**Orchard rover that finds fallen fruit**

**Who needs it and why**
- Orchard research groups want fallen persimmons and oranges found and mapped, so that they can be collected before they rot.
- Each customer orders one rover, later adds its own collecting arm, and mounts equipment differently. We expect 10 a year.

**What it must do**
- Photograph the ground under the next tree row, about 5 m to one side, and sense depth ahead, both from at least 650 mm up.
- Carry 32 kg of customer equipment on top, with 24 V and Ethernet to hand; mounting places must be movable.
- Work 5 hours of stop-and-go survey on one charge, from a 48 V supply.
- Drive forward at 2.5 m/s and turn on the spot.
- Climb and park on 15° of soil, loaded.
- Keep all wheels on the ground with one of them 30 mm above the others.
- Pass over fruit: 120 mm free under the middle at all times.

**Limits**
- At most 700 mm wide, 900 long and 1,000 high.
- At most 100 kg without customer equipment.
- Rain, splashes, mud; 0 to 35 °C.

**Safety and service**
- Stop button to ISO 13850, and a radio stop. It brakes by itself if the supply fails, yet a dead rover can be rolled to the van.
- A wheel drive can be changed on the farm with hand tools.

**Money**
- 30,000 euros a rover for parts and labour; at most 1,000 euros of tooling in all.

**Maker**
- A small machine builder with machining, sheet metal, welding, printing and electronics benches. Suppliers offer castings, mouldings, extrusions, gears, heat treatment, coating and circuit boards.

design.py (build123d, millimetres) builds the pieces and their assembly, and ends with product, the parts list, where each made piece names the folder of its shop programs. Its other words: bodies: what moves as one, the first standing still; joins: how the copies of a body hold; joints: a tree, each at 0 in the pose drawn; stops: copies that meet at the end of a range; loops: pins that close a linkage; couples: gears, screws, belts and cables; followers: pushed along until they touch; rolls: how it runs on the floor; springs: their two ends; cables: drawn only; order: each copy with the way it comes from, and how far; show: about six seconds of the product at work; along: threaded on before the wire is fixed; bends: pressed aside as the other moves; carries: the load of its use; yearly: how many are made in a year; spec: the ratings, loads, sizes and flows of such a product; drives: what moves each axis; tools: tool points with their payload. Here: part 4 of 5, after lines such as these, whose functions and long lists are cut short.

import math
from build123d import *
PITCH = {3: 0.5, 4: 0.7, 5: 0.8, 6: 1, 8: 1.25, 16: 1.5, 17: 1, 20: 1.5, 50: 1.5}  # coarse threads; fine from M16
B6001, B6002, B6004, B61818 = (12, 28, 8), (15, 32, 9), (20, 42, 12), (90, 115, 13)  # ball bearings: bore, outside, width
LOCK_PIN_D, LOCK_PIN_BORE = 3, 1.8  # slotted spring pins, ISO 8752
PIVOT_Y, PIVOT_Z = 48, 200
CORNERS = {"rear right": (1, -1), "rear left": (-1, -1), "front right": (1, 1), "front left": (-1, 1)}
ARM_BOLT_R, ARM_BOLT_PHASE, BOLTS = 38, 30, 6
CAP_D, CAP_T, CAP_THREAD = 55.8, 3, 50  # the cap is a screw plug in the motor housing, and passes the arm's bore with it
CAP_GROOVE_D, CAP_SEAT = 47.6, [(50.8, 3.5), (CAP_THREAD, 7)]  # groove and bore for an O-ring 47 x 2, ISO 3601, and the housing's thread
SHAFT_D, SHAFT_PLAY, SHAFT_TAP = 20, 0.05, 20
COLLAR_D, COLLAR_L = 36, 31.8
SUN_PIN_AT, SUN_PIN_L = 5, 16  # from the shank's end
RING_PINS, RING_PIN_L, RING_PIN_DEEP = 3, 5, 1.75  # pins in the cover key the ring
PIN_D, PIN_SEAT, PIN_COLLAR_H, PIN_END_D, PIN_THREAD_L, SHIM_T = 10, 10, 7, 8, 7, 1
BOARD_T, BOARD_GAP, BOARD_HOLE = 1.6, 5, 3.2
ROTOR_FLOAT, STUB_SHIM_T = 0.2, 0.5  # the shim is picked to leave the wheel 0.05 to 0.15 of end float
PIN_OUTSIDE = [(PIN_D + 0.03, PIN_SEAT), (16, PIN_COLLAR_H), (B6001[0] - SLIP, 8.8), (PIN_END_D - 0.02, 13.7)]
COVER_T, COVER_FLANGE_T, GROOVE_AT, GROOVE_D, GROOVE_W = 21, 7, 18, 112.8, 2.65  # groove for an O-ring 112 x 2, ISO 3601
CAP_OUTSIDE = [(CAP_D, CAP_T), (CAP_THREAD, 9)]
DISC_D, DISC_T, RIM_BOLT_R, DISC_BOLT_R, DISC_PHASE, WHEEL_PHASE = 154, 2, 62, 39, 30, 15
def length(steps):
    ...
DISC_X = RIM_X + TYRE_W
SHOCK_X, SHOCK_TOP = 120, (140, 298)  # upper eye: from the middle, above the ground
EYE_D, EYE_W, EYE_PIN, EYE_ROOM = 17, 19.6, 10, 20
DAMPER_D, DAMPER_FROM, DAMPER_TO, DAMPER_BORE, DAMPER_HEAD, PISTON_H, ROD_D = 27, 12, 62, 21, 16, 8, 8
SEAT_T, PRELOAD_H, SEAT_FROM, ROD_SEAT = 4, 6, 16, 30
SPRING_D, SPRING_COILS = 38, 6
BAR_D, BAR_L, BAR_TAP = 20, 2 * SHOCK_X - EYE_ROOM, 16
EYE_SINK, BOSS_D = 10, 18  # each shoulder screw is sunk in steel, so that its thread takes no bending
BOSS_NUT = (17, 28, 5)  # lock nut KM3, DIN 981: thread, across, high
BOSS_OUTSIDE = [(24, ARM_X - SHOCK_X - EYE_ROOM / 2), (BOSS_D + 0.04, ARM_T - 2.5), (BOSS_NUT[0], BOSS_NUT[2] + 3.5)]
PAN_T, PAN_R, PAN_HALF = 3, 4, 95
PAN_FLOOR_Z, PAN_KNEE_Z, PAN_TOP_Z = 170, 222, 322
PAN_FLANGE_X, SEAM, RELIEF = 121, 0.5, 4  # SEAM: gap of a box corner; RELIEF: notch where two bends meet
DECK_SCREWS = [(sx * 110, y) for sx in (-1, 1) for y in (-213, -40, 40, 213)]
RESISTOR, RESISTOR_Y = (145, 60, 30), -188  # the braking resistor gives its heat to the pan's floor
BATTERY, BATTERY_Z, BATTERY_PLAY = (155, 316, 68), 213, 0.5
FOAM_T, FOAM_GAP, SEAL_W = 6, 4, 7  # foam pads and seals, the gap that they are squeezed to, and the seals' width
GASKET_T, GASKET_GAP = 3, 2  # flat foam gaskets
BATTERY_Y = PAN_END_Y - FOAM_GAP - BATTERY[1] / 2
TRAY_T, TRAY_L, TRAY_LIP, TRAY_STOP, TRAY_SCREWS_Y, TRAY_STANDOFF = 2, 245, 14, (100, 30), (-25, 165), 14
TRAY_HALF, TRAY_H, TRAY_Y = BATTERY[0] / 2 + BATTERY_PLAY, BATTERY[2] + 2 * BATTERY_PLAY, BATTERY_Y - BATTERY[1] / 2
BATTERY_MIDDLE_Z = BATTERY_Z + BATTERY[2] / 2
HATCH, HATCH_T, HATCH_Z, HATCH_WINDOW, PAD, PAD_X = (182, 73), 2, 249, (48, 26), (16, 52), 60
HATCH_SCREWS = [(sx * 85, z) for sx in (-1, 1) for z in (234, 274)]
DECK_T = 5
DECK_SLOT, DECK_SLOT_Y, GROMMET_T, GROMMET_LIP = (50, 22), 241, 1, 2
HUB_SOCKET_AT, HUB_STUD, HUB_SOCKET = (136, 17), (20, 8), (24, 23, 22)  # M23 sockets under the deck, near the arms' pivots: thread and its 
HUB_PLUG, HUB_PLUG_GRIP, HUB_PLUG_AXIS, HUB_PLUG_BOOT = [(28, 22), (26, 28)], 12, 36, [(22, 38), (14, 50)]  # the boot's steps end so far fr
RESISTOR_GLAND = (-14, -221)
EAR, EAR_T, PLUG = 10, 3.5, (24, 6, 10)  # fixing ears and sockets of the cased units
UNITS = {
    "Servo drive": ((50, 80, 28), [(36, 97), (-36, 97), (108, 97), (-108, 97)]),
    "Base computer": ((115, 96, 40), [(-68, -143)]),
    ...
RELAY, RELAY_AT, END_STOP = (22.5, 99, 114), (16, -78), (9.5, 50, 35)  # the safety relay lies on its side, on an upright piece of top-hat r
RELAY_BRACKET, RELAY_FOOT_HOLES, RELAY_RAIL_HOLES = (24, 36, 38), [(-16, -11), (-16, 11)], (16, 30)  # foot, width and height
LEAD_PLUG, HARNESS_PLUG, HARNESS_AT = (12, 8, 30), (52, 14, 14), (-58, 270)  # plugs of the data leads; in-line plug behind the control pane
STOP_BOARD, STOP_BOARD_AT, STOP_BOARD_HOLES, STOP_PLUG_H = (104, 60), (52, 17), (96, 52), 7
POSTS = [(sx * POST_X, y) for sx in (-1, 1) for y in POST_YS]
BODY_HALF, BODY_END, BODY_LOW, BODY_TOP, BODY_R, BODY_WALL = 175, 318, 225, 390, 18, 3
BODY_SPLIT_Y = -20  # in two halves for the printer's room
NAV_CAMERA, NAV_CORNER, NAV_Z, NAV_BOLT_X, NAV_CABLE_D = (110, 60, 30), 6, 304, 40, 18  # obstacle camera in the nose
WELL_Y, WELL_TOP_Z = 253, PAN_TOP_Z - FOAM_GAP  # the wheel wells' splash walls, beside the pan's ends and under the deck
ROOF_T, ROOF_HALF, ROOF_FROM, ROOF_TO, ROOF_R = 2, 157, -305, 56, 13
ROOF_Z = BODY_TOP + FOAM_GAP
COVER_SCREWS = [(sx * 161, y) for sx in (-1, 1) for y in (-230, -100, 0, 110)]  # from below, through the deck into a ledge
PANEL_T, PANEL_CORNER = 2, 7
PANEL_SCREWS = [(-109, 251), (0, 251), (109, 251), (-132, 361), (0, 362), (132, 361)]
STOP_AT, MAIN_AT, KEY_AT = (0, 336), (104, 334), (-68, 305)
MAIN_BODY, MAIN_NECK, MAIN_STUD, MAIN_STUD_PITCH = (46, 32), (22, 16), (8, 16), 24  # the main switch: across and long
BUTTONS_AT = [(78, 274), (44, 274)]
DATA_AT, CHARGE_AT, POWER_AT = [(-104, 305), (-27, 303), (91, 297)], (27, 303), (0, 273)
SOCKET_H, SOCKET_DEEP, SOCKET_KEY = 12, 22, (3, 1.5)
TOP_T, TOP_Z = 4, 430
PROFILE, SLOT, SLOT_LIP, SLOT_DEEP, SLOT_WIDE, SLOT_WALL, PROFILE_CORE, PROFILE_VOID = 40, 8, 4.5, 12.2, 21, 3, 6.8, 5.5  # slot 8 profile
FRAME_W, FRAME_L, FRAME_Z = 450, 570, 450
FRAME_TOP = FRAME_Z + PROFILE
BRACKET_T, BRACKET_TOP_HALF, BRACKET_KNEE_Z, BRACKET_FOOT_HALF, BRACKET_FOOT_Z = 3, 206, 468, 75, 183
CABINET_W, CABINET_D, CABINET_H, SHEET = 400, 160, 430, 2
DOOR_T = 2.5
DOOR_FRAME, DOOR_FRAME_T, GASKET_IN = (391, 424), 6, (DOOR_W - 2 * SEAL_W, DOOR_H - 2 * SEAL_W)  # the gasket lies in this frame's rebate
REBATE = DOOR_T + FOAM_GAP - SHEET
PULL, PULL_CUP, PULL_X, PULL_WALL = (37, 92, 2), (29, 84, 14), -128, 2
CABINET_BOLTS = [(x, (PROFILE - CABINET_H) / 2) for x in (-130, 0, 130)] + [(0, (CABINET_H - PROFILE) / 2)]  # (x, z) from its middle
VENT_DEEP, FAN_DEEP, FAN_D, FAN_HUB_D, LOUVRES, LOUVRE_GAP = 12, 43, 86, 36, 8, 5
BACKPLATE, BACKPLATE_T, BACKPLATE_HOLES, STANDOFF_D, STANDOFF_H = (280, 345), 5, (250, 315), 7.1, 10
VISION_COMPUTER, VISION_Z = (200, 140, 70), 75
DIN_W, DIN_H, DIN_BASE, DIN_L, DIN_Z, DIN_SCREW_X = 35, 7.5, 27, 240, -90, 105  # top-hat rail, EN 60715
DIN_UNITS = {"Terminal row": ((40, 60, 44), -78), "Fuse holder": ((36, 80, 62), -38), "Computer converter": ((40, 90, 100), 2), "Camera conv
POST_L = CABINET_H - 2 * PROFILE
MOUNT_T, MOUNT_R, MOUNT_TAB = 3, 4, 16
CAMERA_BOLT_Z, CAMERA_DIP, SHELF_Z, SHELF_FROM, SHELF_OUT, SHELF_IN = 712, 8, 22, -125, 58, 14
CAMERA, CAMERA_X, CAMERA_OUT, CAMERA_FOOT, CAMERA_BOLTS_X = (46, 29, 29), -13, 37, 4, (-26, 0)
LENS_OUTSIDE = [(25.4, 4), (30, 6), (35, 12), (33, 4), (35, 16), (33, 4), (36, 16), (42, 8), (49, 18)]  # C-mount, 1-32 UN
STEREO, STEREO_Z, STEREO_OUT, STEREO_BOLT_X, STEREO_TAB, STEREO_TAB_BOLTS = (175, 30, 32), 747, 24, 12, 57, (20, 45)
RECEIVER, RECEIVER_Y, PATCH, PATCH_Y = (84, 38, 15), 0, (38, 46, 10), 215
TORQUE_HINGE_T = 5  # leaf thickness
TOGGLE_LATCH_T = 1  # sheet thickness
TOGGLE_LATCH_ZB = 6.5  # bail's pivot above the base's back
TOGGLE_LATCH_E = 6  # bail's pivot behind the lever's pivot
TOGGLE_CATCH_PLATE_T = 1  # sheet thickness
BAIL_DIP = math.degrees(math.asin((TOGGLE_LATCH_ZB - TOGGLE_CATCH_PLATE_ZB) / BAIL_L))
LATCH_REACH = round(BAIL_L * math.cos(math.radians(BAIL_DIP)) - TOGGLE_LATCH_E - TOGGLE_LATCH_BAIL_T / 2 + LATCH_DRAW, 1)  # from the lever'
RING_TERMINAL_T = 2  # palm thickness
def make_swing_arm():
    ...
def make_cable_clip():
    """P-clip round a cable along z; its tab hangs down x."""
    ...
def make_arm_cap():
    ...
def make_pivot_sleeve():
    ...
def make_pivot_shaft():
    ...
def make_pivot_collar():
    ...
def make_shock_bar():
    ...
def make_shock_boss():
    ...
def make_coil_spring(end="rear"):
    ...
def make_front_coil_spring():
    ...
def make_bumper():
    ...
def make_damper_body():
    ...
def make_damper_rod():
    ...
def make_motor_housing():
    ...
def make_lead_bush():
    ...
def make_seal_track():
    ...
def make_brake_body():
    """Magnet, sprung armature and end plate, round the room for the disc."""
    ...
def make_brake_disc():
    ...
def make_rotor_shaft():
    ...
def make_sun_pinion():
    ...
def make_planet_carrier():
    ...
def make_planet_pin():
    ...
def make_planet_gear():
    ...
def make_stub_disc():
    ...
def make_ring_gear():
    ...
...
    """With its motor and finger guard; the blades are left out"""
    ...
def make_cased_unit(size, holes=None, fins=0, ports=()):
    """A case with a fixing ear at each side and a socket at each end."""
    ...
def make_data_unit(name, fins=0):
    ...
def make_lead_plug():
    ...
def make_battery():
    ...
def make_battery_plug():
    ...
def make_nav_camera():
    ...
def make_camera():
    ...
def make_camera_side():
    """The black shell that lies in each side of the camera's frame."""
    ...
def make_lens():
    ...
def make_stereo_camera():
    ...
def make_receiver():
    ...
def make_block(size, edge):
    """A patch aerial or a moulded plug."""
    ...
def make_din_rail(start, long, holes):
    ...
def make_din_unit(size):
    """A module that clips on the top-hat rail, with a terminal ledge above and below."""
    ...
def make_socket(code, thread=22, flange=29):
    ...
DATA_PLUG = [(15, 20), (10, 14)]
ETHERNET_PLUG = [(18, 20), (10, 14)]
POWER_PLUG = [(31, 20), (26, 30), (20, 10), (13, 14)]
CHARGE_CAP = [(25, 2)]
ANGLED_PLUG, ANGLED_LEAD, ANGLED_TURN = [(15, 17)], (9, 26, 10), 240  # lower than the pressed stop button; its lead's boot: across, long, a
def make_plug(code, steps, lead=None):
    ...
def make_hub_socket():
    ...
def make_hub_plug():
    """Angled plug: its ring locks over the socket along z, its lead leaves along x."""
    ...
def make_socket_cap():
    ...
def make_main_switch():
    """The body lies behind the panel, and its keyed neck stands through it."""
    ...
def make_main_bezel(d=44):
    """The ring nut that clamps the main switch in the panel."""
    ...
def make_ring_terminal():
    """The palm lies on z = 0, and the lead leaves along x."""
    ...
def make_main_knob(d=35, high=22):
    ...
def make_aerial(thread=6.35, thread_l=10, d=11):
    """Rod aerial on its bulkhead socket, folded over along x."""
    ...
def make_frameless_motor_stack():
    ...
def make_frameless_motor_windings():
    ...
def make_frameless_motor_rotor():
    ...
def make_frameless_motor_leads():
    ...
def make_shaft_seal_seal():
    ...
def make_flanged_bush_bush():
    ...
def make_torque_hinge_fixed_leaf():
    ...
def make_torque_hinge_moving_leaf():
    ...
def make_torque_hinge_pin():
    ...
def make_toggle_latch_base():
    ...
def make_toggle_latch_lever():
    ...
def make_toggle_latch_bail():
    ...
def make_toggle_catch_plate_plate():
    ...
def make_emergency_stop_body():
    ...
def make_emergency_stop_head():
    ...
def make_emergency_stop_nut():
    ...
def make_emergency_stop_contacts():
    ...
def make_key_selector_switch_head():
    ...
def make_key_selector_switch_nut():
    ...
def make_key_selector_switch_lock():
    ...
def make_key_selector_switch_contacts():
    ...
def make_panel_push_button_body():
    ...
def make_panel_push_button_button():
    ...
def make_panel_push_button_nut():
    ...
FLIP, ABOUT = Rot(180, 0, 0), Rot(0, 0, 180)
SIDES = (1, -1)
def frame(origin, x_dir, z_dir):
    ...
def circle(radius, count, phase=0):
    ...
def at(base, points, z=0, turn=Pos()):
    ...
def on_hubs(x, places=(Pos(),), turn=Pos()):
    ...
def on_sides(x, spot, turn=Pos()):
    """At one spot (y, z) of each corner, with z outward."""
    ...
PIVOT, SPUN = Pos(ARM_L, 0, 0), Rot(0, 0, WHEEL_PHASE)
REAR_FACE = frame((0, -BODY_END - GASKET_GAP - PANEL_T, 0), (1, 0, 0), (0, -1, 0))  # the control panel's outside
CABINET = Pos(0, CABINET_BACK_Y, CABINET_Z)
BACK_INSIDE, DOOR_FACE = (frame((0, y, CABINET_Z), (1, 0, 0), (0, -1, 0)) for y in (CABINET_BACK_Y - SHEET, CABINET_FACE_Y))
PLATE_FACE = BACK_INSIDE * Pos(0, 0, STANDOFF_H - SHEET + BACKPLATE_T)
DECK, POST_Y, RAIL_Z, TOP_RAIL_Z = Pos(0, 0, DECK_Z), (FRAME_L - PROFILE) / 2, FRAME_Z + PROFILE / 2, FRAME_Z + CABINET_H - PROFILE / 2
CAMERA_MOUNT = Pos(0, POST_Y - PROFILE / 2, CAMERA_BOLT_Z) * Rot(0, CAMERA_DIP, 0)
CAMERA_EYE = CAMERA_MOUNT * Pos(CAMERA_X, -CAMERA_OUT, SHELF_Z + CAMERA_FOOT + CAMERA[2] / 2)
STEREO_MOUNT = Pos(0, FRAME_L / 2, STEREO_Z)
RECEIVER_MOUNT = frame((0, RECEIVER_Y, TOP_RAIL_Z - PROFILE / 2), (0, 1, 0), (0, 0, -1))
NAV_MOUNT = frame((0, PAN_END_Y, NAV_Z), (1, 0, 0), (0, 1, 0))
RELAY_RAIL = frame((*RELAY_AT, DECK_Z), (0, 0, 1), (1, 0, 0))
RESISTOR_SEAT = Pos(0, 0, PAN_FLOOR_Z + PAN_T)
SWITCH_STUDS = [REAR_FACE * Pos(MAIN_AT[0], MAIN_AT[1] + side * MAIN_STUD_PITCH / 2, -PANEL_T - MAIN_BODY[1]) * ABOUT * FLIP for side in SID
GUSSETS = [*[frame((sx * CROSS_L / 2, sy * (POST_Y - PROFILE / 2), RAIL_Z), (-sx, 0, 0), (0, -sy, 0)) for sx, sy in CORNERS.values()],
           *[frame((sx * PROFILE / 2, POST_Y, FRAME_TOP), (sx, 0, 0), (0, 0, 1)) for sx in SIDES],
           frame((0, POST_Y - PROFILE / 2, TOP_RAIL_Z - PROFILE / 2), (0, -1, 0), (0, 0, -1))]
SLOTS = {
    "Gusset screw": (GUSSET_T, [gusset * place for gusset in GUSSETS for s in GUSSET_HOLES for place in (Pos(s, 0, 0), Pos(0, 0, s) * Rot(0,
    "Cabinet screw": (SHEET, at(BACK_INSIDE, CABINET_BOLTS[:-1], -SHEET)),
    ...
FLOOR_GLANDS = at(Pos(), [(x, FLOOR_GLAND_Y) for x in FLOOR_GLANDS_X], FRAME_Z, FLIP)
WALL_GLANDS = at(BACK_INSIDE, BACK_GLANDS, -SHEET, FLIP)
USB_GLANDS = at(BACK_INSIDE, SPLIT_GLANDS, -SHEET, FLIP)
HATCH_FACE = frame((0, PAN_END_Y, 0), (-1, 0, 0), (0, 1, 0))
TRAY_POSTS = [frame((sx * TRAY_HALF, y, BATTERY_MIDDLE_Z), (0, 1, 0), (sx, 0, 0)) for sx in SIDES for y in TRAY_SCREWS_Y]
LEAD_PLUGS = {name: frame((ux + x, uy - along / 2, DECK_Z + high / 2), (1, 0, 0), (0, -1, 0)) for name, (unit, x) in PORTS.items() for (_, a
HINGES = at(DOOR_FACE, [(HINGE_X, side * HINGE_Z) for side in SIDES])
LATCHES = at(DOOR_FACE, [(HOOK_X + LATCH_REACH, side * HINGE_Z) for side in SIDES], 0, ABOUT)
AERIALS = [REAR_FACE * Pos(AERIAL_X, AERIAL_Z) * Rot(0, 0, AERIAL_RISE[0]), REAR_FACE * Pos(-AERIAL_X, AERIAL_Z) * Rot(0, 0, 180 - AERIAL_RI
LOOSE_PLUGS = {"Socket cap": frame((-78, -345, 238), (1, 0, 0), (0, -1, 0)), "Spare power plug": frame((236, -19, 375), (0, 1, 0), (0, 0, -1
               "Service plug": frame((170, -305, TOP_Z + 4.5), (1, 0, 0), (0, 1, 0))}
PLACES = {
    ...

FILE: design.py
    "Wheel disc": on_hubs(DISC_X, [SPUN]),
    "Rim screw": on_hubs(DISC_X + DISC_T, circle(RIM_BOLT_R, BOLTS, WHEEL_PHASE)),
    "Disc screw": on_hubs(DISC_X + DISC_T, circle(DISC_BOLT_R, BOLTS, WHEEL_PHASE + DISC_PHASE)),
    "Foot screw": on_sides(FRAME_W / 2 + BRACKET_T, (PIVOT_Y, PIVOT_Z)),
    # chassis
    "Chassis pan": [Pos()],
    "Shock bar": [Pos(-BAR_L / 2, sy * SHOCK_TOP[0], SHOCK_TOP[1]) * Rot(0, 90, 0) for sy in (-1, 1)],
    "Pivot shaft": [Pos(0, sy * PIVOT_Y, PIVOT_Z) * Rot(0, 90, 0) for sy in (-1, 1)],
    "Cable gland": at(DECK, [RESISTOR_GLAND], -DECK_T, FLIP) + FLOOR_GLANDS + WALL_GLANDS,
    "Gland nut": [gland * Pos(0, 0, -SHEET) * FLIP for gland in FLOOR_GLANDS + WALL_GLANDS],
    "Split gland": USB_GLANDS,
    "Split gland nut": [gland * Pos(0, 0, -SHEET) * FLIP for gland in USB_GLANDS],
    "Battery tray": [Pos(0, TRAY_Y, BATTERY_Z)],
    "Tray standoff": TRAY_POSTS,
    "Tray screw": [post * Pos(0, 0, TRAY_STANDOFF + PAN_T) for post in TRAY_POSTS],
    "Battery": [Pos(0, BATTERY_Y, BATTERY_Z)],
    "Battery plug": at(HATCH_FACE, [(0, BATTERY_MIDDLE_Z)], 2 - FOAM_GAP),
    "Battery hatch": [HATCH_FACE],
    "Battery pad": at(HATCH_FACE, [(sx * PAD_X, BATTERY_MIDDLE_Z) for sx in SIDES], -FOAM_T),
    "Hatch screw": at(HATCH_FACE, HATCH_SCREWS, HATCH_T),
    "Obstacle camera": [NAV_MOUNT],
    "Camera seal": [NAV_MOUNT * Pos(0, 0, NAV_CAMERA[1] - SEAL_W)],
    "Braking resistor": at(RESISTOR_SEAT, [(0, RESISTOR_Y)]),
    "Resistor screw": at(RESISTOR_SEAT, RESISTOR_SCREWS, EAR_T),
    "Electronics deck": [Pos(0, 0, PAN_TOP_Z)],
    "Deck screw": at(DECK, DECK_SCREWS),
    "Deck nut": at(DECK, DECK_SCREWS, -DECK_T - PAN_T, FLIP),
    "Slot grommet": at(DECK, [(0, DECK_SLOT_Y)], -DECK_T),
    "Deck seal": [DECK * Pos(0, 0, -SEAL_W / 2) * Rot(0, angle, 0) for angle in (0, 180)],
    **{f"{end.title()} well seal": [frame((sx * PAN_HALF, sy * (WELL_Y + BODY_WALL / 2), PAN_TOP_Z), (sx, 0, 0), (0, 0, 1)) for sx in SIDES] for end, sy in (("rear", -1), ("front", 1))},
    "Hub socket": at(DECK, HUB_SOCKETS, -DECK_T, FLIP),
    "Hub plug": [frame((x, y, PAN_TOP_Z - HUB_SOCKET[2] + HUB_PLUG_GRIP), (0, y, 0), (0, 0, -1)) for x, y in HUB_SOCKETS],
    **{name: at(DECK, places) for name, (_, places) in UNITS.items()},
    "Unit screw": at(DECK, UNIT_SCREWS, EAR_T) + at(DECK, RELAY_SCREWS, MOUNT_T),
    "Relay bracket": at(DECK, [RELAY_AT]),
    "Relay rail": [RELAY_RAIL],
    "Relay rail screw": at(RELAY_RAIL, [(x, 0) for x in RELAY_RAIL_HOLES], 1),
    "Relay rail nut": at(RELAY_RAIL, [(x, 0) for x in RELAY_RAIL_HOLES], -MOUNT_T, FLIP),
    "Safety relay": at(RELAY_RAIL, [(RELAY[0] / 2, 0)]),
    "End stop": at(RELAY_RAIL, [(RELAY[0] + END_STOP[0] / 2, 0)]),
    "Lead plug": list(LEAD_PLUGS.values()),
    "Obstacle camera screw": at(NAV_MOUNT, [(-NAV_BOLT_X, 0), (NAV_BOLT_X, 0)], -PAN_T, FLIP),
    "Stop board": at(DECK, [STOP_BOARD_AT], BOARD_GAP),
    "Board spacer": at(DECK, STOP_BOARD_SCREWS),
    "Board screw": at(DECK, STOP_BOARD_SCREWS, BOARD_GAP + BOARD_T),
    "Deck post": at(DECK, POSTS),
    "Post screw": at(DECK, POSTS, -DECK_T, FLIP),
    "Rear cover": [Pos()],
    "Front cover": [Pos()],
    "Split gasket": [frame((0, BODY_SPLIT_Y - SEAM / 2 + GASKET_GAP - GASKET_T * (sx < 0), 0), (sx, 0, 0), (0, -sx, 0)) for sx in SIDES],
    "Cover insert": at(DECK, COVER_SCREWS, 0, FLIP),
    "Cover screw": at(DECK, COVER_SCREWS, -DECK_T, FLIP),
    "Roof plate": [Pos(0, 0, ROOF_Z)],
    "Roof seal": [Pos(0, 0, ROOF_Z - FOAM_T)],
    "Riser": at(Pos(), POSTS, ROOF_Z + ROOF_T),
    "Riser screw": at(Pos(), POSTS, TOP_Z),
    # control panel
    "Control panel": [REAR_FACE * Pos(0, 0, -PANEL_T)],
    "Panel gasket": [REAR_FACE * Pos(0, 0, -PANEL_T - GASKET_GAP)],
    "Panel screw": at(REAR_FACE, PANEL_SCREWS),
    "Panel insert": at(REAR_FACE, PANEL_SCREWS, -PANEL_T),
    **dict.fromkeys(("Stop button body", "Stop button head", "Stop button nut", "Stop button contacts"), at(REAR_FACE, [STOP_AT])),
    **dict.fromkeys(("Key switch head", "Key switch lock", "Key switch nut", "Key switch contacts"), at(REAR_FACE, [KEY_AT])),
    **dict.fromkeys(("Push button body", "Push button cap", "Push button nut"), at(REAR_FACE, BUTTONS_AT)),
    **dict.fromkeys(("Main switch", "Main switch bezel"), at(REAR_FACE, [MAIN_AT])),
    "Main switch knob": at(REAR_FACE, [MAIN_AT], MAIN_NECK[1]),
    "Cable lug": SWITCH_STUDS,
    "Lug nut": [stud * Pos(0, 0, RING_TERMINAL_T) * Rot(0, 0, 30) for stud in SWITCH_STUDS],
    "Panel socket": at(REAR_FACE, DATA_AT[:2]),
    "Ethernet socket": at(REAR_FACE, DATA_AT[2:]),
    **dict.fromkeys(("Charge socket", "Charge cap"), at(REAR_FACE, [CHARGE_AT])),
    "Power socket": at(REAR_FACE, [POWER_AT]),
    "Harness plug": at(REAR_FACE, [HARNESS_AT], -PANEL_T, FLIP),
    "Socket nut": at(REAR_FACE, SOCKETS_AT, -PANEL_T, FLIP),
    "Data plug": at(REAR_FACE, DATA_AT[:1]),
    "Angled data plug": at(REAR_FACE, DATA_AT[1:2]),
    "Ethernet plug": at(REAR_FACE, DATA_AT[2:]),
    "Power plug": at(REAR_FACE, [POWER_AT]),
    "Aerial": AERIALS,
    "Aerial nut": [aerial * Pos(0, 0, -PANEL_T) * FLIP for aerial in AERIALS],
    **{name: [place] for name, place in LOOSE_PLUGS.items()},
    # frame
    "Top plate": [Pos(0, 0, TOP_Z - TOP_T)],
    "Packer": at(Pos(), PACKERS, TOP_Z),
    "Side rail": [Pos(sx * (FRAME_W - PROFILE) / 2, 0, RAIL_Z) * Rot(90, 0, 0) for sx in SIDES],
    "Crossmember": [Pos(0, sy * POST_Y, RAIL_Z) * Rot(0, 90, 0) for sy in SIDES],
    "Camera post": [Pos(0, POST_Y, FRAME_TOP + POST_L / 2)],
    "Top rail": [Pos(0, 0, TOP_RAIL_Z) * Rot(90, 0, 0)],
    "Gusset": GUSSETS,
    **{name: [place * Pos(0, 0, grip) for place in places] for name, (grip, places) in SLOTS.items()},
    "Large slot nut": [place * Pos(0, 0, -SLOT_LIP) for name in ("Gusset screw", "Cabinet screw") for place in SLOTS[name][1]],
    "Small slot nut": [place * Pos(0, 0, -SLOT_LIP) for name in ("Bracket screw", "Packer screw", "Mount screw") for place in SLOTS[name][1]],
    "Side bracket": [frame((sx * FRAME_W / 2, 0, 0), (0, sx, 0), (sx, 0, 0)) for sx in SIDES],
    "Camera bracket": [CAMERA_MOUNT],
    "Colour camera": [CAMERA_MOUNT * Pos(CAMERA_X, -CAMERA_OUT, SHELF_Z)],
    "Camera side": [CAMERA_EYE * Pos(0, side * (CAMERA[1] - 1) / 2, 0) for side in SIDES],
    "Lens": [CAMERA_EYE * Pos(CAMERA[0] / 2 - LENS_OUTSIDE[0][1], 0, 0) * Rot(0, 90, 0)],
    "Stereo bracket": [STEREO_MOUNT],
    "Stereo camera": [STEREO_MOUNT * Pos(0, STEREO_OUT, 0)],
    "Camera screw": at(CAMERA_MOUNT, [(x, -CAMERA_OUT) for x in CAMERA_BOLTS_X], SHELF_Z - MOUNT_T, FLIP) + at(STEREO_MOUNT, [(side * STEREO_BOLT_X, STEREO_OUT) for side in SIDES], -MOUNT_T, FLIP),
    "Satellite receiver": [RECEIVER_MOUNT],
    "Patch aerial": [Pos(0, PATCH_Y, TOP_RAIL_Z + PROFILE / 2)],
    # cabinet
    "Cabinet wrap": [CABINET],
    "Cabinet back": [CABINET],
    "Right seam bead": [CABINET],
    "Left seam bead": [CABINET],
    "Front seam bead": [CABINET],
    "Rail end screw": at(BACK_INSIDE, CABINET_BOLTS[-1:]),
    "Cabinet rivet": [CABINET * frame((sx * CABINET_W / 2, y, z), (0, 1, 0), (sx, 0, 0)) for sx in SIDES for y, z in SIDE_RIVETS],
    "Face rivet": at(DOOR_FACE, FACE_RIVETS),
    **{name: [CABINET * frame((-CABINET_W / 2, y, z), (0, -1, 0), (-1, 0, 0))] for name, (y, z) in zip(("Filter fan", "Outlet filter"), VENTS)},
    "Door frame": [DOOR_FACE * Pos(0, 0, -SHEET - DOOR_FRAME_T)],
    "Door gasket": [DOOR_FACE * Pos(0, 0, -SHEET - REBATE)],
    "Door": [DOOR_FACE * Pos(0, 0, -DOOR_T)],
    "Door pull": at(DOOR_FACE, [(PULL_X, 0)]),
    **dict.fromkeys(("Hinge fixed leaf", "Hinge door leaf", "Hinge pin"), HINGES),
    "Hinge screw": at(DOOR_FACE, FIXED_LEAF_HOLES + DOOR_LEAF_HOLES, TORQUE_HINGE_T + 0.2),
    "Hinge nut": at(DOOR_FACE, DOOR_LEAF_HOLES, -DOOR_T, FLIP),
    **dict.fromkeys(("Latch base", "Latch lever"), LATCHES),
    "Latch bail": [latch * Pos(-TOGGLE_LATCH_E, 0, TOGGLE_LATCH_ZB) * Rot(0, BAIL_DIP, 0) * Pos(TOGGLE_LATCH_E, 0, -TOGGLE_LATCH_ZB) for latch in LATCHES],
    "Catch plate": [latch * Pos(LATCH_REACH, 0, 0) for latch in LATCHES],
    "Catch screw": at(DOOR_FACE, CATCH_HOLES, TOGGLE_CATCH_PLATE_T),
    "Latch rivet": at(DOOR_FACE, LATCH_HOLES, -DOOR_T, FLIP),
    "Backplate standoff": at(BACK_INSIDE, BACKPLATE_SCREWS, -SHEET),
    "Backplate": [PLATE_FACE * Pos(0, 0, -BACKPLATE_T)],
    "Backplate screw": at(PLATE_FACE, BACKPLATE_SCREWS),
    "Vision computer": at(PLATE_FACE, [(0, VISION_Z)]),
    "Equipment screw": at(PLATE_FACE, BACKPLATE_THREADS[:4], EAR_T) + at(PLATE_FACE, BACKPLATE_THREADS[4:], 1),
    "Equipment rail": at(PLATE_FACE, [(0, DIN_Z)]),
    **{name: at(PLATE_FACE, [(x, DIN_Z)]) for name, (_, x) in DIN_UNITS.items()},
}
PLACES["Collar screw"] = [collar * Pos((SHAFT_D - SHAFT_PLAY) / 2 + 8, 0, COLLAR_L / 2) * Rot(0, 90, 0) for collar in PLACES["Pivot collar"]]


def placed(name, piece):
    return [place * piece for place in PLACES[name]]


if __name__ == "__main__":
    assembly = Compound(children=[
        *placed("Chassis pan", make_chassis_pan()),  # Chassis pan
        *placed("Shock bar", make_shock_bar()),  # Shock bar
        *placed("Pivot shaft", make_pivot_shaft()),  # Pivot shaft
        *placed("Pivot collar", make_pivot_collar()),  # Pivot collar
        *placed("Collar screw", make_set_screw(6, 8)),  # Collar screw
        *placed("Swing arm", make_swing_arm()),  # Swing arm
        *placed("Arm cap", make_arm_cap()),  # Arm cap
        *placed("Cap O-ring", make_o_ring(47, 2)),  # Cap O-ring
        *placed("Arm bolt", make_button_screw(6, 25)),  # Arm bolt
        *placed("Pivot sleeve", make_pivot_sleeve()),  # Pivot sleeve
        *placed("Sleeve screw", make_cap_screw(5, 16)),  # Sleeve screw
        *placed("Pivot bush", make_flanged_bush_bush()),  # Pivot bush
        *placed("Cable clip", make_cable_clip()),  # Cable clip
        *placed("Clip screw", make_button_screw(4, 10)),  # Clip screw
        *placed("Shock boss", make_shock_boss()),  # Shock boss
        *placed("Boss nut", make_slotted_nut()),  # Boss nut
        *placed("Lower shock screw", make_shoulder_screw(EYE_ROOM + EYE_SINK)),  # Lower shock screw
        *placed("Upper shock screw", make_shoulder_screw(EYE_ROOM + EYE_SINK)),  # Upper shock screw
        *placed("Damper body", make_damper_body()),  # Damper body
        *placed("Damper rod", make_damper_rod()),  # Damper rod
        *placed("Bumper", make_bumper()),  # Bumper
        *placed("Preload ring", make_ring(DAMPER_D, SPRING_D, PRELOAD_H)),  # Preload ring
        *placed("Coil spring", make_coil_spring()),  # Coil spring
        *placed("Front coil spring", make_front_coil_spring()),  # Front coil spring
        *placed("Motor housing", make_motor_housing()),  # Motor housing
        *placed("Seal track", make_seal_track()),  # Seal track
        *placed("Lead bush", make_lead_bush()),  # Lead bush
        *placed("Brake body", make_brake_body()),  # Brake body
        *placed("Brake disc", make_brake_disc()),  # Brake disc
        *placed("Brake screw", make_cap_screw(3, 25)),  # Brake screw
        *placed("Stator stack", make_frameless_motor_stack()),  # Stator stack
        *placed("Stator windings", make_frameless_motor_windings()),  # Stator windings
        *placed("Hall board and leads", make_frameless_motor_leads()),  # Hall board and leads
        *placed("Rotor magnets", make_frameless_motor_rotor()),  # Rotor magnets
        *placed("Rotor shaft", make_rotor_shaft()),  # Rotor shaft
        *placed("Encoder magnet", make_magnet()),  # Encoder magnet
        *placed("Sun pinion", make_sun_pinion()),  # Sun pinion

        *placed("Sun pin", make_ring(LOCK_PIN_BORE, LOCK_PIN_D, SUN_PIN_L)),  # Sun pin
        *placed("Tail bearing inner ring", make_inner_ring(*B6001)),  # Tail bearing inner ring
        *placed("Tail bearing outer ring", make_outer_ring(*B6001)),  # Tail bearing outer ring
        *placed("Sun bearing inner ring", make_inner_ring(*B6002)),  # Sun bearing inner ring
        *placed("Sun bearing outer ring", make_outer_ring(*B6002)),  # Sun bearing outer ring
        *placed("Planet bearing inner ring", make_inner_ring(*B6001)),  # Planet bearing inner ring
        *placed("Planet bearing outer ring", make_outer_ring(*B6001)),  # Planet bearing outer ring
        *placed("Neck bearing inner ring", make_inner_ring(*B61818)),  # Neck bearing inner ring
        *placed("Neck bearing outer ring", make_outer_ring(*B61818)),  # Neck bearing outer ring
        *placed("Stub bearing inner ring", make_inner_ring(*B6004)),  # Stub bearing inner ring
        *placed("Stub bearing outer ring", make_outer_ring(*B6004)),  # Stub bearing outer ring
        *placed("Encoder board", make_encoder_board()),  # Encoder board
        *placed("Encoder spacer", make_ring(BOARD_HOLE, 6, BOARD_GAP)),  # Encoder spacer
        *placed("Encoder screw", make_button_screw(3, 12)),  # Encoder screw
        *placed("Planet carrier", make_planet_carrier()),  # Planet carrier
        *placed("Carrier screw", make_cap_screw(4, 20)),  # Carrier screw
        *placed("Planet pin", make_planet_pin()),  # Planet pin
        *placed("Planet gear", make_planet_gear()),  # Planet gear
        *placed("Planet shim", make_ring(B6001[0], 18, SHIM_T)),  # Planet shim
        *placed("Stub disc", make_stub_disc()),  # Stub disc
        *placed("Stub shim", make_ring(B6004[0], 28, STUB_SHIM_T)),  # Stub shim
        *placed("Pin nut", make_nut(8, 13, 4)),  # Pin nut
        *placed("Hub shell", make_hub_shell()),  # Hub shell
        *placed("Hub seal", make_shaft_seal_seal()),  # Hub seal
        *placed("Hub cover", make_hub_cover()),  # Hub cover
        *placed("Ring gear", make_ring_gear()),  # Ring gear
        *placed("Ring pin", make_ring(LOCK_PIN_BORE, LOCK_PIN_D, RING_PIN_L)),  # Ring pin
        *placed("Cover O-ring", make_o_ring(112, 2)),  # Cover O-ring
        *placed("Hub screw", make_button_screw(4, 16)),  # Hub screw
        *placed("Bead ring", make_bead_ring()),  # Bead ring
        *placed("Bead screw", make_button_screw(4, 10)),  # Bead screw
        *placed("Tyre", make_tyre()),  # Tyre
        *placed("Tyre insert", make_tyre_insert()),  # Tyre insert
        *placed("Wheel rim", make_wheel_rim()),  # Wheel rim
        *placed("Wheel disc", make_wheel_disc()),  # Wheel disc
        *placed("Rim screw", make_button_screw(4, 10)),  # Rim screw
        *placed("Disc screw", make_button_screw(5, 10)),  # Disc screw
        *placed("Cable gland", make_gland()),  # Cable gland
        *placed("Gland nut", make_nut(16, 22, 5)),  # Gland nut
        *placed("Split gland", make_gland(25, 9, 30, 32, 30, 4)),  # Split gland
        *placed("Split gland nut", make_nut(25, 32, 6)),  # Split gland nut
        *placed("Battery tray", make_battery_tray()),  # Battery tray
        *placed("Tray standoff", make_ring(5, STANDOFF_D, TRAY_STANDOFF)),  # Tray standoff
        *placed("Tray screw", make_button_screw(5, 12)),  # Tray screw
        *placed("Battery pad", make_battery_pad()),  # Battery pad
        *placed("Battery", make_battery()),  # Battery
        *placed("Battery plug", make_battery_plug()),  # Battery plug
        *placed("Battery hatch", make_battery_hatch()),  # Battery hatch
        *placed("Hatch screw", make_button_screw(4, 8)),  # Hatch screw
        *placed("Obstacle camera", make_nav_camera()),  # Obstacle camera
        *placed("Obstacle camera screw", make_button_screw(4, 10)),  # Obstacle camera screw
        *placed("Camera seal", make_camera_seal()),  # Camera seal
        *placed("Braking resistor", make_cased_unit(RESISTOR, fins=15)),  # Braking resistor
        *placed("Resistor screw", make_button_screw(4, 8)),  # Resistor screw
        *placed("Electronics deck", make_electronics_deck()),  # Electronics deck
        *placed("Deck screw", make_button_screw(5, 16)),  # Deck screw
        *placed("Deck nut", make_lock_nut(5)),  # Deck nut
        *placed("Slot grommet", make_slot_grommet()),  # Slot grommet
        *placed("Deck seal", make_deck_seal()),  # Deck seal
        *placed("Rear well seal", make_well_seal("rear")),  # Rear well seal
        *placed("Front well seal", make_well_seal("front")),  # Front well seal
        *placed("Hub socket", make_hub_socket()),  # Hub socket
        *placed("Hub plug", make_hub_plug()),  # Hub plug
        *placed("Servo drive", make_cased_unit(UNITS["Servo drive"][0], fins=5)),  # Servo drive
        *placed("Base computer", make_data_unit("Base computer", fins=13)),  # Base computer
        *placed("Router", make_data_unit("Router")),  # Router
        *placed("Lead plug", make_lead_plug()),  # Lead plug
        *placed("Base converter", make_cased_unit(UNITS["Base converter"][0], fins=8)),  # Base converter
        *placed("Braking chopper", make_cased_unit(UNITS["Braking chopper"][0], fins=8)),  # Braking chopper
        *placed("Inertial unit", make_cased_unit(UNITS["Inertial unit"][0])),  # Inertial unit
        *placed("Contactor", make_cased_unit(UNITS["Contactor"][0])),  # Contactor
        *placed("Bus block", make_cased_unit(UNITS["Bus block"][0])),  # Bus block
        *placed("Main fuse", make_cased_unit(UNITS["Main fuse"][0])),  # Main fuse
        *placed("Fuse block", make_cased_unit(UNITS["Fuse block"][0])),  # Fuse block
        *placed("Radio stop", make_cased_unit(UNITS["Radio stop"][0])),  # Radio stop
        *placed("Relay bracket", make_relay_bracket()),  # Relay bracket
        *placed("Relay rail", make_din_rail(0, RELAY_BRACKET[2], RELAY_RAIL_HOLES)),  # Relay rail
        *placed("Relay rail screw", make_button_screw(4, 12)),  # Relay rail screw
        *placed("Relay rail nut", make_lock_nut(4)),  # Relay rail nut
        *placed("Safety relay", make_din_unit(RELAY)),  # Safety relay
        *placed("End stop", make_din_unit(END_STOP)),  # End stop
        *placed("Unit screw", make_button_screw(4, 8)),  # Unit screw
        *placed("Stop board", make_stop_board()),  # Stop board
        *placed("Board spacer", make_ring(BOARD_HOLE, 6, BOARD_GAP)),  # Board spacer
        *placed("Board screw", make_button_screw(3, 10)),  # Board screw
        *placed("Deck post", make_deck_post()),  # Deck post
        *placed("Post screw", make_button_screw(6, 16)),  # Post screw
        *placed("Rear cover", make_rear_cover()),  # Rear cover
        *placed("Front cover", make_front_cover()),  # Front cover
        *placed("Split gasket", make_split_gasket()),  # Split gasket
        *placed("Cover insert", make_insert(5)),  # Cover insert
        *placed("Cover screw", make_button_screw(5, 12)),  # Cover screw
        *placed("Roof plate", make_roof_plate()),  # Roof plate
        *placed("Roof seal", make_roof_seal()),  # Roof seal
        *placed("Riser", make_riser()),  # Riser
        *placed("Riser screw", make_button_screw(6, 45)),  # Riser screw
        *placed("Control panel", make_control_panel()),  # Control panel
        *placed("Panel gasket", make_panel_gasket()),  # Panel gasket
        *placed("Panel screw", make_button_screw(3, 8)),  # Panel screw
        *placed("Panel insert", make_insert(3)),  # Panel insert
        *placed("Stop button body", make_emergency_stop_body()),  # Stop button body
        *placed("Stop button head", make_emergency_stop_head()),  # Stop button head
        *placed("Stop button nut", make_emergency_stop_nut()),  # Stop button nut
        *placed("Stop button contacts", make_emergency_stop_contacts()),  # Stop button contacts
        *placed("Key switch head", make_key_selector_switch_head()),  # Key switch head
        *placed("Key switch lock", make_key_selector_switch_lock()),  # Key switch lock
        *placed("Key switch nut", make_key_selector_switch_nut()),  # Key switch nut
        *placed("Key switch contacts", make_key_selector_switch_contacts()),  # Key switch contacts
        *placed("Push button body", make_panel_push_button_body()),  # Push button body
        *placed("Push button cap", make_panel_push_button_button()),  # Push button cap
        *placed("Push button nut", make_panel_push_button_nut()),  # Push button nut
        *placed("Main switch", make_main_switch()),  # Main switch
        *placed("Main switch knob", make_main_knob()),  # Main switch knob
        *placed("Main switch bezel", make_main_bezel()),  # Main switch bezel
        *placed("Cable lug", make_ring_terminal()),  # Cable lug
        *placed("Lug nut", make_nut(8, 13, 6.8)),  # Lug nut
        *placed("Panel socket", make_socket("signal")),  # Panel socket
        *placed("Ethernet socket", make_socket("Ethernet")),  # Ethernet socket
        *placed("Charge socket", make_socket("charge")),  # Charge socket
        *placed("Power socket", make_socket("power")),  # Power socket
        *placed("Socket nut", make_nut(22, 26, 5)),  # Socket nut
        *placed("Harness plug", make_block(HARNESS_PLUG, 2)),  # Harness plug
        *placed("Data plug", make_plug("signal", DATA_PLUG)),  # Data plug
        *placed("Angled data plug", make_plug("signal", ANGLED_PLUG, ANGLED_LEAD)),  # Angled data plug
        *placed("Ethernet plug", make_plug("Ethernet", ETHERNET_PLUG)),  # Ethernet plug
        *placed("Power plug", make_plug("power", POWER_PLUG)),  # Power plug
        *placed("Charge cap", make_plug("charge", CHARGE_CAP)),  # Charge cap
        *placed("Aerial", make_aerial()),  # Aerial
        *placed("Aerial nut", make_nut(6.35, 8, 2)),  # Aerial nut
        *placed("Socket cap", make_socket_cap()),  # Socket cap
        *placed("Spare power plug", make_block((24, 12, 24), 4)),  # Spare power plug
        *placed("Spare data plug", make_block((12, 8, 22), 2)),  # Spare data plug
        *placed("Service plug", make_block((16, 9, 20), 2)),  # Service plug
        *placed("Top plate", make_top_plate()),  # Top plate
        *placed("Packer", make_packer()),  # Packer
        *placed("Side rail", make_side_rail()),  # Side rail
        *placed("Crossmember", make_crossmember()),  # Crossmember
        *placed("Camera post", make_camera_post()),  # Camera post
        *placed("Top rail", make_top_rail()),  # Top rail
        *placed("Gusset", make_gusset()),  # Gusset
        *placed("Gusset screw", make_button_screw(8, 16)),  # Gusset screw
        *placed("Cabinet screw", make_button_screw(8, 12)),  # Cabinet screw
        *placed("Bracket screw", make_button_screw(6, 12)),  # Bracket screw
        *placed("Packer screw", make_button_screw(6, 35)),  # Packer screw
        *placed("Mount screw", make_button_screw(6, 12)),  # Mount screw
        *placed("Large slot nut", make_slot_nut(8)),  # Large slot nut
        *placed("Small slot nut", make_slot_nut(6)),  # Small slot nut
        *placed("Side bracket", make_side_bracket()),  # Side bracket
        *placed("Foot screw", make_button_screw(8, 20)),  # Foot screw
        *placed("Camera bracket", make_camera_bracket()),  # Camera bracket
        *placed("Colour camera", make_camera()),  # Colour camera
        *placed("Camera side", make_camera_side()),  # Camera side
        *placed("Lens", make_lens()),  # Lens
        *placed("Stereo bracket", make_stereo_bracket()),  # Stereo bracket
        *placed("Stereo camera", make_stereo_camera()),  # Stereo camera
        *placed("Camera screw", make_button_screw(3, 8)),  # Camera screw
        *placed("Satellite receiver", make_receiver()),  # Satellite receiver
        *placed("Patch aerial", make_block(PATCH, 5)),  # Patch aerial
        *placed("Cabinet wrap", make_cabinet_wrap()),  # Cabinet wrap
        *placed("Cabinet back", make_cabinet_back()),  # Cabinet back
        *placed("Rail end screw", make_button_screw(8, 16)),  # Rail end screw
        *placed("Cabinet rivet", make_blind_rivet(4, 2 * SHEET)),  # Cabinet rivet
        *placed("Face rivet", make_blind_rivet(4, 2 * SHEET + DOOR_FRAME_T)),  # Face rivet
        *placed("Filter fan", make_filter_fan()),  # Filter fan
        *placed("Outlet filter", make_vent(VENT_DEEP)),  # Outlet filter
        *placed("Right seam bead", make_seam_bead(1)),  # Right seam bead
        *placed("Left seam bead", make_seam_bead(-1)),  # Left seam bead
        *placed("Front seam bead", make_front_seam_bead()),  # Front seam bead
        *placed("Door frame", make_door_frame()),  # Door frame
        *placed("Door gasket", make_door_gasket()),  # Door gasket
        *placed("Door", make_door()),  # Door
        *placed("Door pull", make_pull()),  # Door pull
        *placed("Hinge fixed leaf", make_torque_hinge_fixed_leaf()),  # Hinge fixed leaf
        *placed("Hinge door leaf", make_torque_hinge_moving_leaf()),  # Hinge door leaf
        *placed("Hinge pin", make_torque_hinge_pin()),  # Hinge pin
        *placed("Hinge screw", make_countersunk_screw(4, 14)),  # Hinge screw
        *placed("Hinge nut", make_lock_nut(4)),  # Hinge nut
        *placed("Latch base", make_toggle_latch_base()),  # Latch base
        *placed("Latch lever", make_toggle_latch_lever()),  # Latch lever
        *placed("Latch bail", make_toggle_latch_bail()),  # Latch bail
        *placed("Catch plate", make_toggle_catch_plate_plate()),  # Catch plate
        *placed("Catch screw", make_button_screw(3, 8)),  # Catch screw
        *placed("Latch rivet", make_blind_rivet(3.2, DOOR_T + TOGGLE_LATCH_T)),  # Latch rivet
        *placed("Backplate standoff", make_ring(5, STANDOFF_D, STANDOFF_H)),  # Backplate standoff
        *placed("Backplate", make_backplate()),  # Backplate
        *placed("Backplate screw", make_button_screw(5, 12)),  # Backplate screw
        *placed("Vision computer", make_cased_unit(VISION_COMPUTER, [(x, z - VISION_Z) for x, z in BACKPLATE_THREADS[:4]], 21)),  # Vision computer
        *placed("Equipment screw", make_button_screw(4, 8)),  # Equipment screw
        *placed("Equipment rail", make_din_rail(-DIN_L / 2, DIN_L, (-DIN_SCREW_X, DIN_SCREW_X))),  # Equipment rail
        *placed("Terminal row", make_din_unit(DIN_UNITS["Terminal row"][0])),  # Terminal row
        *placed("Fuse holder", make_din_unit(DIN_UNITS["Fuse holder"][0])),  # Fuse holder
        *placed("Computer converter", make_din_unit(DIN_UNITS["Computer converter"][0])),  # Computer converter
        *placed("Camera converter", make_din_unit(DIN_UNITS["Camera converter"][0])),  # Camera converter
        *placed("Ethernet switch", make_din_unit(DIN_UNITS["Ethernet switch"][0])),  # Ethernet switch
    ])


# ---- The product

def every(*names):
    return [f"{name}-{k + 1}" for name in names for k in range(len(PLACES[name]))]


def of(corner, *names):
    """The copies of these pieces in one corner."""
    k = list(CORNERS).index(corner)
    return [copy for name in names for copy in every(name)[k * len(PLACES[name]) // 4:(k + 1) * len(PLACES[name]) // 4]]


def where(copy):
    name, _, number = copy.rpartition("-")
    return PLACES[name][int(number) - 1]


def spot(place, *point):
    return [round(v, 3) for v in (place * Pos(*point)).position]


def way(place, *direction):
    return [round(b - a, 4) + 0 for a, b in zip(place.position, (place * Pos(*direction)).position)]


def made(name, material, finish):
    return {"folder": name.lower().replace(" ", "_"), "material": material, "finish": finish}


def bought(name, finish=None, material=None, grams=None, *threads):
    entry = {"bought": name, "finish": finish, "material": material, "grams": grams, "threads": list(threads)}
    return {key: value for key, value in entry.items() if value}


def thread(male, d, pitch, z0, z1, x=0, y=0):
    return {"male": male, "d": d, "pitch": pitch, "from": [x, y, z0], "to": [x, y, z1]}


AL, AL_SHEET, AL_PROFILE, INOX, GEAR_STEEL = "aluminium 6061-T6", "aluminium 5052-H32", "aluminium 6063-T6", "stainless steel 304", "alloy steel 42CrMo4"
MOTOR = "frameless torque motor 85 x 23, bore 51, 48 V 500 W, 2 N m at 12.5 A, Hall sensors"
BRAKE = "spring-applied brake 70 x 19, 2 N m, 24 V 10 W, square 30"
NECK_BEARING = "thin section bearing 90 x 115 x 13, radial, sealed, 61818-2RS C3"
DAMPER = "oil damper with threaded body, 135 between eyes, 28 stroke, with bump and rebound buffers"
TYRE = "lugged tyre 235 x 140 with foam insert"
STOP_BUTTON = "emergency stop button 22 mm, 30 mm head, twist release, 2 NC"
KEY_SWITCH = "key switch for a 22 mm hole, maintained, with push-on contact block, 1 NO"
PUSH_BUTTON = "panel push button 16 mm, momentary, raised, 3 A"
MAIN_SWITCH = "rotary battery isolator switch 48 V 100 A, body 46 with two M8 studs, for a keyed 22 mm panel hole"
HINGE = "torque hinge 40 x 40, right, 0.5 N m, for M4"
LATCH = "toggle latch 60 x 20, spring wire bail, zinc steel, 500 N"
SEAL = "self-adhesive hollow EPDM sponge profile 7 x 6, 0.03 N/mm at 4 high"
COLOUR_CAMERA = "colour camera, GigE with PoE, C-mount, 29 x 29 x 46, 3 W"

SHOULDER_SCREW = bought("shoulder screw 10 x 30, M8, ISO 7379, 12.9, zinc flake ISO 10683", "zinc flake steel", "alloy steel 12.9", 33, thread(True, 8, 1.25, -2.8, -13))
SOCKET_THREAD = thread(True, 22, 1.5, 0, -SOCKET_DEEP)
C_MOUNT = {"male": False, "d": 25.4, "pitch": 0.794, "from": [CAMERA[0] / 2, 0, CAMERA_FOOT + CAMERA[2] / 2], "to": [CAMERA[0] / 2 - 5, 0, CAMERA_FOOT + CAMERA[2] / 2]}

PIECES = {name: made(name, material, finish) for material, finish, names in [
    (AL, "black paint", ["Swing arm", "Hub cover", "Bead ring", "Roof plate"]),
    (AL, "dark grey anodised aluminium", ["Motor housing"]),
    (AL, "aluminium", ["Arm cap", "Pivot sleeve", "Pivot collar", "Planet carrier", "Hub shell", "Wheel rim", "Electronics deck", "Deck post", "Top plate", "Packer", "Riser", "Door frame", "Backplate"]),
    ("aluminium 7075-T6", "aluminium", ["Rotor shaft"]),
    (AL_SHEET, "aluminium", ["Cabinet wrap", "Cabinet back", "Door", "Camera bracket", "Stereo bracket", "Battery tray", "Relay bracket"]),
    (AL_PROFILE, "aluminium", ["Side rail", "Crossmember", "Camera post", "Top rail"]),
    (INOX, "stainless steel", ["Chassis pan", "Shock bar", "Shock boss", "Battery hatch", "Control panel", "Side bracket", "Wheel disc"]),
    ("stainless steel 420", "stainless steel", ["Pivot shaft", "Seal track"]),
    (GEAR_STEEL, "steel", ["Sun pinion", "Planet gear", "Ring gear", "Planet pin", "Stub disc"]),
    ("spring steel", "black paint", ["Coil spring", "Front coil spring"]),
    ("PA12", "gloss black paint", ["Rear cover", "Front cover"]),
    ("foam", "black foam", ["Battery pad", "Split gasket", "Panel gasket"]),  # closed-cell EPDM
    ("FR4", "green", ["Encoder board", "Stop board"]),
] for name in names}
PIECES["Planet pin"]["threads"] = [thread(True, 8, PITCH[8], length(PIN_OUTSIDE) - PIN_THREAD_L, length(PIN_OUTSIDE))]
PIECES["Shock boss"]["threads"] = [thread(True, BOSS_NUT[0], PITCH[BOSS_NUT[0]], length(BOSS_OUTSIDE[:2]) + 1.5, length(BOSS_OUTSIDE))]
PIECES["Arm cap"]["threads"] = [thread(True, CAP_THREAD, PITCH[CAP_THREAD], CAP_T + GROOVE_W, length(CAP_OUTSIDE))]
PIECES["Motor housing"]["threads"] = [thread(False, CAP_THREAD, PITCH[CAP_THREAD], CAP_SEAT[0][1], length(CAP_SEAT))]
PIECES |= {
    "Collar screw": bought("ISO4026 M6x8", "stainless steel"),
    "Arm bolt": bought("ISO7380 M6x25", "stainless steel"),
    "Sleeve screw": bought("ISO4762 M5x16", "stainless steel"),
    "Pivot bush": bought("flanged plain bush 20 x 23 x 16.5, flange 30, plastic", "dark grey plastic", "filled pa6 with solid lubricant", 3),
    "Hub socket": bought("M23 hybrid panel socket, IP67, 3 poles of 30 A and 10 signal poles, stud M20 x 1.5", "nickel", "zinc alloy", 45, thread(True, HUB_STUD[0], PITCH[HUB_STUD[0]], 0, -HUB_STUD[1])),
    "Hub plug": bought("M23 angled hybrid plug, IP67, 3 poles of 30 A and 10 signal poles, moulded on a flex-rated PUR cable of 9", "black plastic", "zinc alloy and pur", 110),
    "Lead bush": bought("sealing bush 12 x 10 for a cable of 9", "black rubber", "rubber NBR", 0.8),
    "Cap O-ring": bought("ORING 47x2", "black rubber", "rubber NBR"),
    "Cable clip": bought("P-clip 9, for M4, coated stainless steel", "black plastic", "stainless steel 304", 3),
    "Clip screw": bought("ISO7380 M4x10", "stainless steel"),
    "Boss nut": bought("lock nut KM3, M17 x 1, DIN 981, stainless", "stainless steel", "stainless steel 304", 13, thread(False, BOSS_NUT[0], PITCH[BOSS_NUT[0]], 0, BOSS_NUT[2])),
    "Lower shock screw": SHOULDER_SCREW,
    "Upper shock screw": SHOULDER_SCREW,
    "Damper body": bought(DAMPER, "aluminium", "aluminium", 90, thread(True, DAMPER_D, 1.5, DAMPER_FROM, DAMPER_FROM + 24)),
    "Damper rod": bought(DAMPER, "chrome", "hard-chromed steel", 95),
    "Bumper": bought(DAMPER, "black rubber", "cellular rubber", 3),
    "Preload ring": bought("damper preload nut M27 x 1.5", "black paint", "aluminium", 8, thread(False, DAMPER_D, 1.5, 0, PRELOAD_H)),
    "Stator stack": bought(MOTOR, "steel", "laminated silicon steel", 291),
    "Stator windings": bought(MOTOR, "copper", "copper, potted", 170),
    "Hall board and leads": bought(MOTOR, "green", "copper wire in ptfe, glass-epoxy board", 4),
    "Rotor magnets": bought(MOTOR, "nickel", "steel ring with neodymium magnets", 191),
    "Brake body": bought(BRAKE, "zinc steel", "steel and copper", 350),
    "Brake disc": bought(BRAKE, "dark grey plastic", "friction lining", 12),
    "Brake screw": bought("ISO4762 M3x25", "stainless steel"),
    "Encoder magnet": bought("disc magnet 6 x 3, neodymium, magnetised across its diameter", "nickel", "neodymium", 0.6),
    "Sun pin": bought("spring pin 3 x 16, ISO 8752", "blackened steel", "spring steel", 0.55),
    "Tail bearing inner ring": bought("BEARING 6001"),
    "Tail bearing outer ring": bought("BEARING 6001"),
    "Sun bearing inner ring": bought("BEARING 6002"),
    "Sun bearing outer ring": bought("BEARING 6002"),
    "Planet bearing inner ring": bought("BEARING 6001"),
    "Planet bearing outer ring": bought("BEARING 6001"),
    "Neck bearing inner ring": bought(NECK_BEARING, "ground steel", "bearing steel", 115),
    "Neck bearing outer ring": bought(NECK_BEARING, "ground steel", "bearing steel", 165),
    "Stub bearing inner ring": bought("BEARING 6004"),
    "Stub bearing outer ring": bought("BEARING 6004"),
    "Encoder spacer": bought("round spacer M3 x 5, bore 3.2, outside 6, nylon", "white plastic", "pa6", 0.1),
    "Encoder screw": bought("ISO7380 M3x12", "stainless steel"),
    "Carrier screw": bought("ISO4762 M4x20", "stainless steel"),
    "Planet shim": bought("shim ring 12 x 18 x 1, steel, DIN 988", "steel", "steel strip, cold rolled", 1.1),
    "Stub shim": bought("shim ring 20 x 28 x 0.5, steel, DIN 988", "steel", "steel strip, cold rolled", 1.2),
    "Pin nut": bought("ISO4035 M8"),
    "Hub seal": bought("rotary shaft seal 90 x 110 x 12, type AS with dust lip, nbr", "black rubber", "rubber", 83),
    "Ring pin": bought("spring pin 3 x 5, ISO 8752", "blackened steel", "spring steel", 0.2),
    "Cover O-ring": bought("ORING 112x2", "black rubber", "rubber NBR"),
    "Hub screw": bought("ISO7380 M4x16", "stainless steel"),
    "Bead screw": bought("ISO7380 M4x10", "stainless steel"),
    "Tyre": bought(TYRE, "#25272b rubber", "rubber NR", 1100),
    "Tyre insert": bought(TYRE, "grey foam", "foam", 300),
    "Rim screw": bought("ISO7380 M4x10", "stainless steel"),
    "Disc screw": bought("ISO7380 M5x10", "stainless steel"),
    "Cable gland": bought("GLAND M16", "black plastic"),
    "Gland nut": bought("locknut M16 x 1.5 for a cable gland, nylon", "black plastic", "pa6", 1.3, thread(False, 16, 1.5, 0, 5)),
    "Split gland": bought("split cable gland M25 x 1.5 with slit insert for a cable of 4, passes plugs to 18", "black plastic", "pa6", 18, thread(True, 25, 1.5, 0, -9)),
    "Split gland nut": bought("locknut M25 x 1.5 for a cable gland, nylon", "black plastic", "pa6", 3, thread(False, 25, 1.5, 0, 6)),
    "Tray standoff": bought("STANDOFF M5x14"),
    "Tray screw": bought("ISO7380 M5x12", "stainless steel"),
    "Battery": bought("LiFePO4 battery pack 48 V 15 Ah 720 Wh, IP65, with BMS protection for 60 A, 120 A for 10 s, and thermistor", "dark blue plastic", "cells in an ABS case", 7200),
    "Battery plug": bought("keyed battery plug 48 V 120 A, angled, latching", "grey plastic", "pa6", 45),
    "Hatch screw": bought("ISO7380 M4x8", "stainless steel"),
    "Obstacle camera": bought("depth camera for obstacles, USB, IP65, 5 V 3 W", "black paint", "aluminium and electronics", 220, *[thread(False, 4, 0.7, 0, 8, x) for x in (-NAV_BOLT_X, NAV_BOLT_X)]),
    "Obstacle camera screw": bought("ISO7380 M4x10", "stainless steel"),
    "Camera seal": bought(SEAL, "black foam", "foam", 3),
    "Braking resistor": bought("braking resistor 3 ohm 200 W, 1 kW for 5 s, in an aluminium case, IP65, with thermal switch", "aluminium", "aluminium and electronics", 520),
    "Resistor screw": bought("ISO7380 M4x8", "stainless steel"),
    "Deck screw": bought("ISO7380 M5x16", "stainless steel"),
    "Deck nut": bought("ISO7040 M5", "stainless steel"),
    "Slot grommet": bought("edge protection strip for 5 mm plate, 125 long", "black rubber", "rubber EPDM", 2),
    "Deck seal": bought(SEAL, "black foam", "foam", 6),
    "Rear well seal": bought(SEAL, "black foam", "foam", 2),
    "Front well seal": bought(SEAL, "black foam", "foam", 1.5),
    "Servo drive": bought("servo drive 48 V, 15 A, 30 A peak, CAN, Hall and encoder inputs, brake output, safe torque off", "blue paint", "aluminium and electronics", 220),
    "Base computer": bought("fanless computer 12 V 25 W with CAN, USB and Ethernet", "dark grey paint", "aluminium and electronics", 650),
    "Router": bought("wireless router 12 V 5 W", "light grey paint", "aluminium and electronics", 140),
    "Lead plug": bought("moulded plug of a USB, Ethernet or signal lead", "black plastic", "pvc", 4),
    "Base converter": bought("DC-DC converter 48 V to 12 V, 120 W", "aluminium", "aluminium and electronics", 260),
    "Braking chopper": bought("braking chopper for a 48 V bus, set to 55 V, 25 A", "blue paint", "aluminium and electronics", 130),
    "Inertial unit": bought("inertial measurement unit, USB, 5 V 0.5 W", "orange paint", "aluminium and electronics", 25),
    "Contactor": bought("DC contactor 48 V 100 A with mirror contact, coil 12 V 2 W, 81 x 37 x 28", "black plastic", "aluminium and electronics", 190),
    "Bus block": bought("fused distribution block 48 V, five ways of 25 A and one of 2 A, with minus bar", "grey plastic", "aluminium and electronics", 95),
    "Main fuse": bought("covered holder with bolt-down MIDI fuse 58 V 80 A", "black plastic", "aluminium and electronics", 55),
    "Fuse block": bought("fuse block 58 V, ways of 5 and 10 A, a charging way of 10 A with blocking diode, and minus bar", "grey plastic", "aluminium and electronics", 70),
    "Radio stop": bought("radio stop receiver 12 V 1 W, two contacts held shut by the signal", "yellow plastic", "aluminium and electronics", 30),
    "Safety relay": bought("safety relay 12 V 2 W, two channels, monitored reset, three force-guided outputs, rail housing 22.5 x 99 x 114", "yellow plastic", "pa6", 190),
    "Relay rail": bought("top-hat rail 35 x 7.5, EN 60715, 38 long", "zinc steel", "mild steel", 13),
    "Relay rail screw": bought("ISO7380 M4x12", "stainless steel"),
    "Relay rail nut": bought("ISO10511 M4", "stainless steel"),
    "End stop": bought("end stop 9.5 wide for a top-hat rail", "grey plastic", "pa6", 13),
    "Unit screw": bought("ISO7380 M4x8", "stainless steel"),
    "Board spacer": bought("round spacer M3 x 5, bore 3.2, outside 6, nylon", "white plastic", "pa6", 0.1),
    "Board screw": bought("ISO7380 M3x10", "stainless steel"),
    "Post screw": bought("ISO7380 M6x16", "stainless steel"),
    "Cover insert": bought("INSERT M5x8"),
    "Cover screw": bought("ISO7380 M5x12", "stainless steel"),
    "Roof seal": bought(SEAL, "black foam", "foam", 14),
    "Riser screw": bought("ISO7380 M6x45", "stainless steel"),
    "Panel screw": bought("ISO7380 M3x8", "stainless steel"),
    "Panel insert": bought("INSERT M3x6"),
    "Stop button body": bought(STOP_BUTTON, "black plastic", "pa6", 14, thread(True, 22, 1.5, -13, -0.5)),
    "Stop button head": bought(STOP_BUTTON, "red plastic", "pa6", 9),
    "Stop button nut": bought(STOP_BUTTON, "grey plastic", "pa6", 4, thread(False, 22, 1.5, -8, -2)),
    "Stop button contacts": bought(STOP_BUTTON, "grey plastic", "pa6", 28),
    "Key switch head": bought(KEY_SWITCH, "black plastic", "pa6", 12, thread(True, 22, 1.5, -2, -16)),
    "Key switch lock": bought(KEY_SWITCH, "chrome", "zinc alloy", 24),
    "Key switch nut": bought(KEY_SWITCH, "grey plastic", "pa6", 2.5, thread(False, 22, 1.5, -2, -6.8)),
    "Key switch contacts": bought(KEY_SWITCH, "grey plastic", "pa6", 20),
    "Push button body": bought(PUSH_BUTTON, "dark green paint", "stainless steel 304", 14, thread(True, 16, 1, 0, -15)),
    "Push button cap": bought(PUSH_BUTTON, "#5fd06a plastic", "pc", 2),
    "Push button nut": bought(PUSH_BUTTON, "nickel", "nickel brass", 2.4, thread(False, 16, 1, -2, -5)),
    "Main switch": bought(MAIN_SWITCH, "black plastic", "pa6 and copper", 110, thread(True, MAIN_NECK[0], 1.5, 0, MAIN_NECK[1]),
                          *[thread(True, MAIN_STUD[0], PITCH[MAIN_STUD[0]], -PANEL_T - MAIN_BODY[1], -PANEL_T - MAIN_BODY[1] - MAIN_STUD[1], 0, side * MAIN_STUD_PITCH / 2) for side in SIDES]),
    "Main switch bezel": bought(MAIN_SWITCH, "chrome", "zinc alloy", 60, thread(False, MAIN_NECK[0], 1.5, 0, MAIN_NECK[1] - 0.5)),
    "Cable lug": bought("bare ring terminal 10 mm2, M8", "tin", "copper, tinned", 3.4),
    "Lug nut": bought("ISO4032 M8", "brass"),
    "Main switch knob": bought(MAIN_SWITCH, "black plastic", "pa6", 15),
    "Panel socket": bought("sealed signal socket 22 mm, five poles, keyed, IP67", "black plastic", "pa6", 14, SOCKET_THREAD),
    "Ethernet socket": bought("sealed Ethernet coupler 22 mm, keyed, IP67", "black plastic", "pa6", 14, SOCKET_THREAD),
    "Charge socket": bought("sealed inlet 22 mm for charger and tow lead, five poles, 58 V 16 A, keyed, IP67", "black plastic", "pa6", 14, SOCKET_THREAD),
    "Power socket": bought("sealed power socket 22 mm, 48 V 16 A, keyed, IP67", "black plastic", "pa6", 14, SOCKET_THREAD),
    "Charge cap": bought("sealing cap for the charging inlet", "black plastic", "pa6", 4),
    "Harness plug": bought("in-line plug and socket, fourteen poles, keyed, on an adhesive clip", "grey plastic", "pa6", 10),
    "Socket nut": bought("panel locknut M22 x 1.5, nylon", "black plastic", "pa6", 2, thread(False, 22, 1.5, 0, 5)),
    "Data plug": bought("signal plug, five poles, overmoulded", "black plastic", "pvc", 10),
    "Angled data plug": bought("angled signal plug, five poles, overmoulded", "black plastic", "pvc", 10),
    "Ethernet plug": bought("Ethernet plug with boot", "white plastic", "pvc", 10),
    "Power plug": bought("sealed power plug 48 V 16 A", "#2c3442 plastic", "pa6", 45),
    "Aerial": bought("rod aerial 2.4 GHz with RP-SMA bulkhead", "black plastic", "abs", 25, thread(True, 6.35, 0.706, 0, -10)),
    "Aerial nut": bought("SMA nut 1/4-36", "brass", "brass", 0.4, thread(False, 6.35, 0.706, 0, 2)),
    "Socket cap": bought("tethered sealing cap for a panel socket", "#2c3442 plastic", "pa6", 6),
    "Spare power plug": bought("two-pole power plug 24 V, free end for the arm", "#f0502a plastic", "pa6", 6),
    "Spare data plug": bought("Ethernet plug, free end for the arm", "light grey plastic", "pvc", 4),
    "Service plug": bought("XT60 plug, free end", "yellow plastic", "pa6", 4),
    "Gusset": bought("angle bracket 76 x 76 x 38 for slot 8 profile, die-cast", "aluminium", "aluminium", 125),
    "Gusset screw": bought("ISO7380 M8x16", "stainless steel"),
    "Cabinet screw": bought("ISO7380 M8x12", "stainless steel"),
    "Bracket screw": bought("ISO7380 M6x12", "stainless steel"),
    "Packer screw": bought("ISO7380 M6x35", "stainless steel"),
    "Mount screw": bought("ISO7380 M6x12", "stainless steel"),
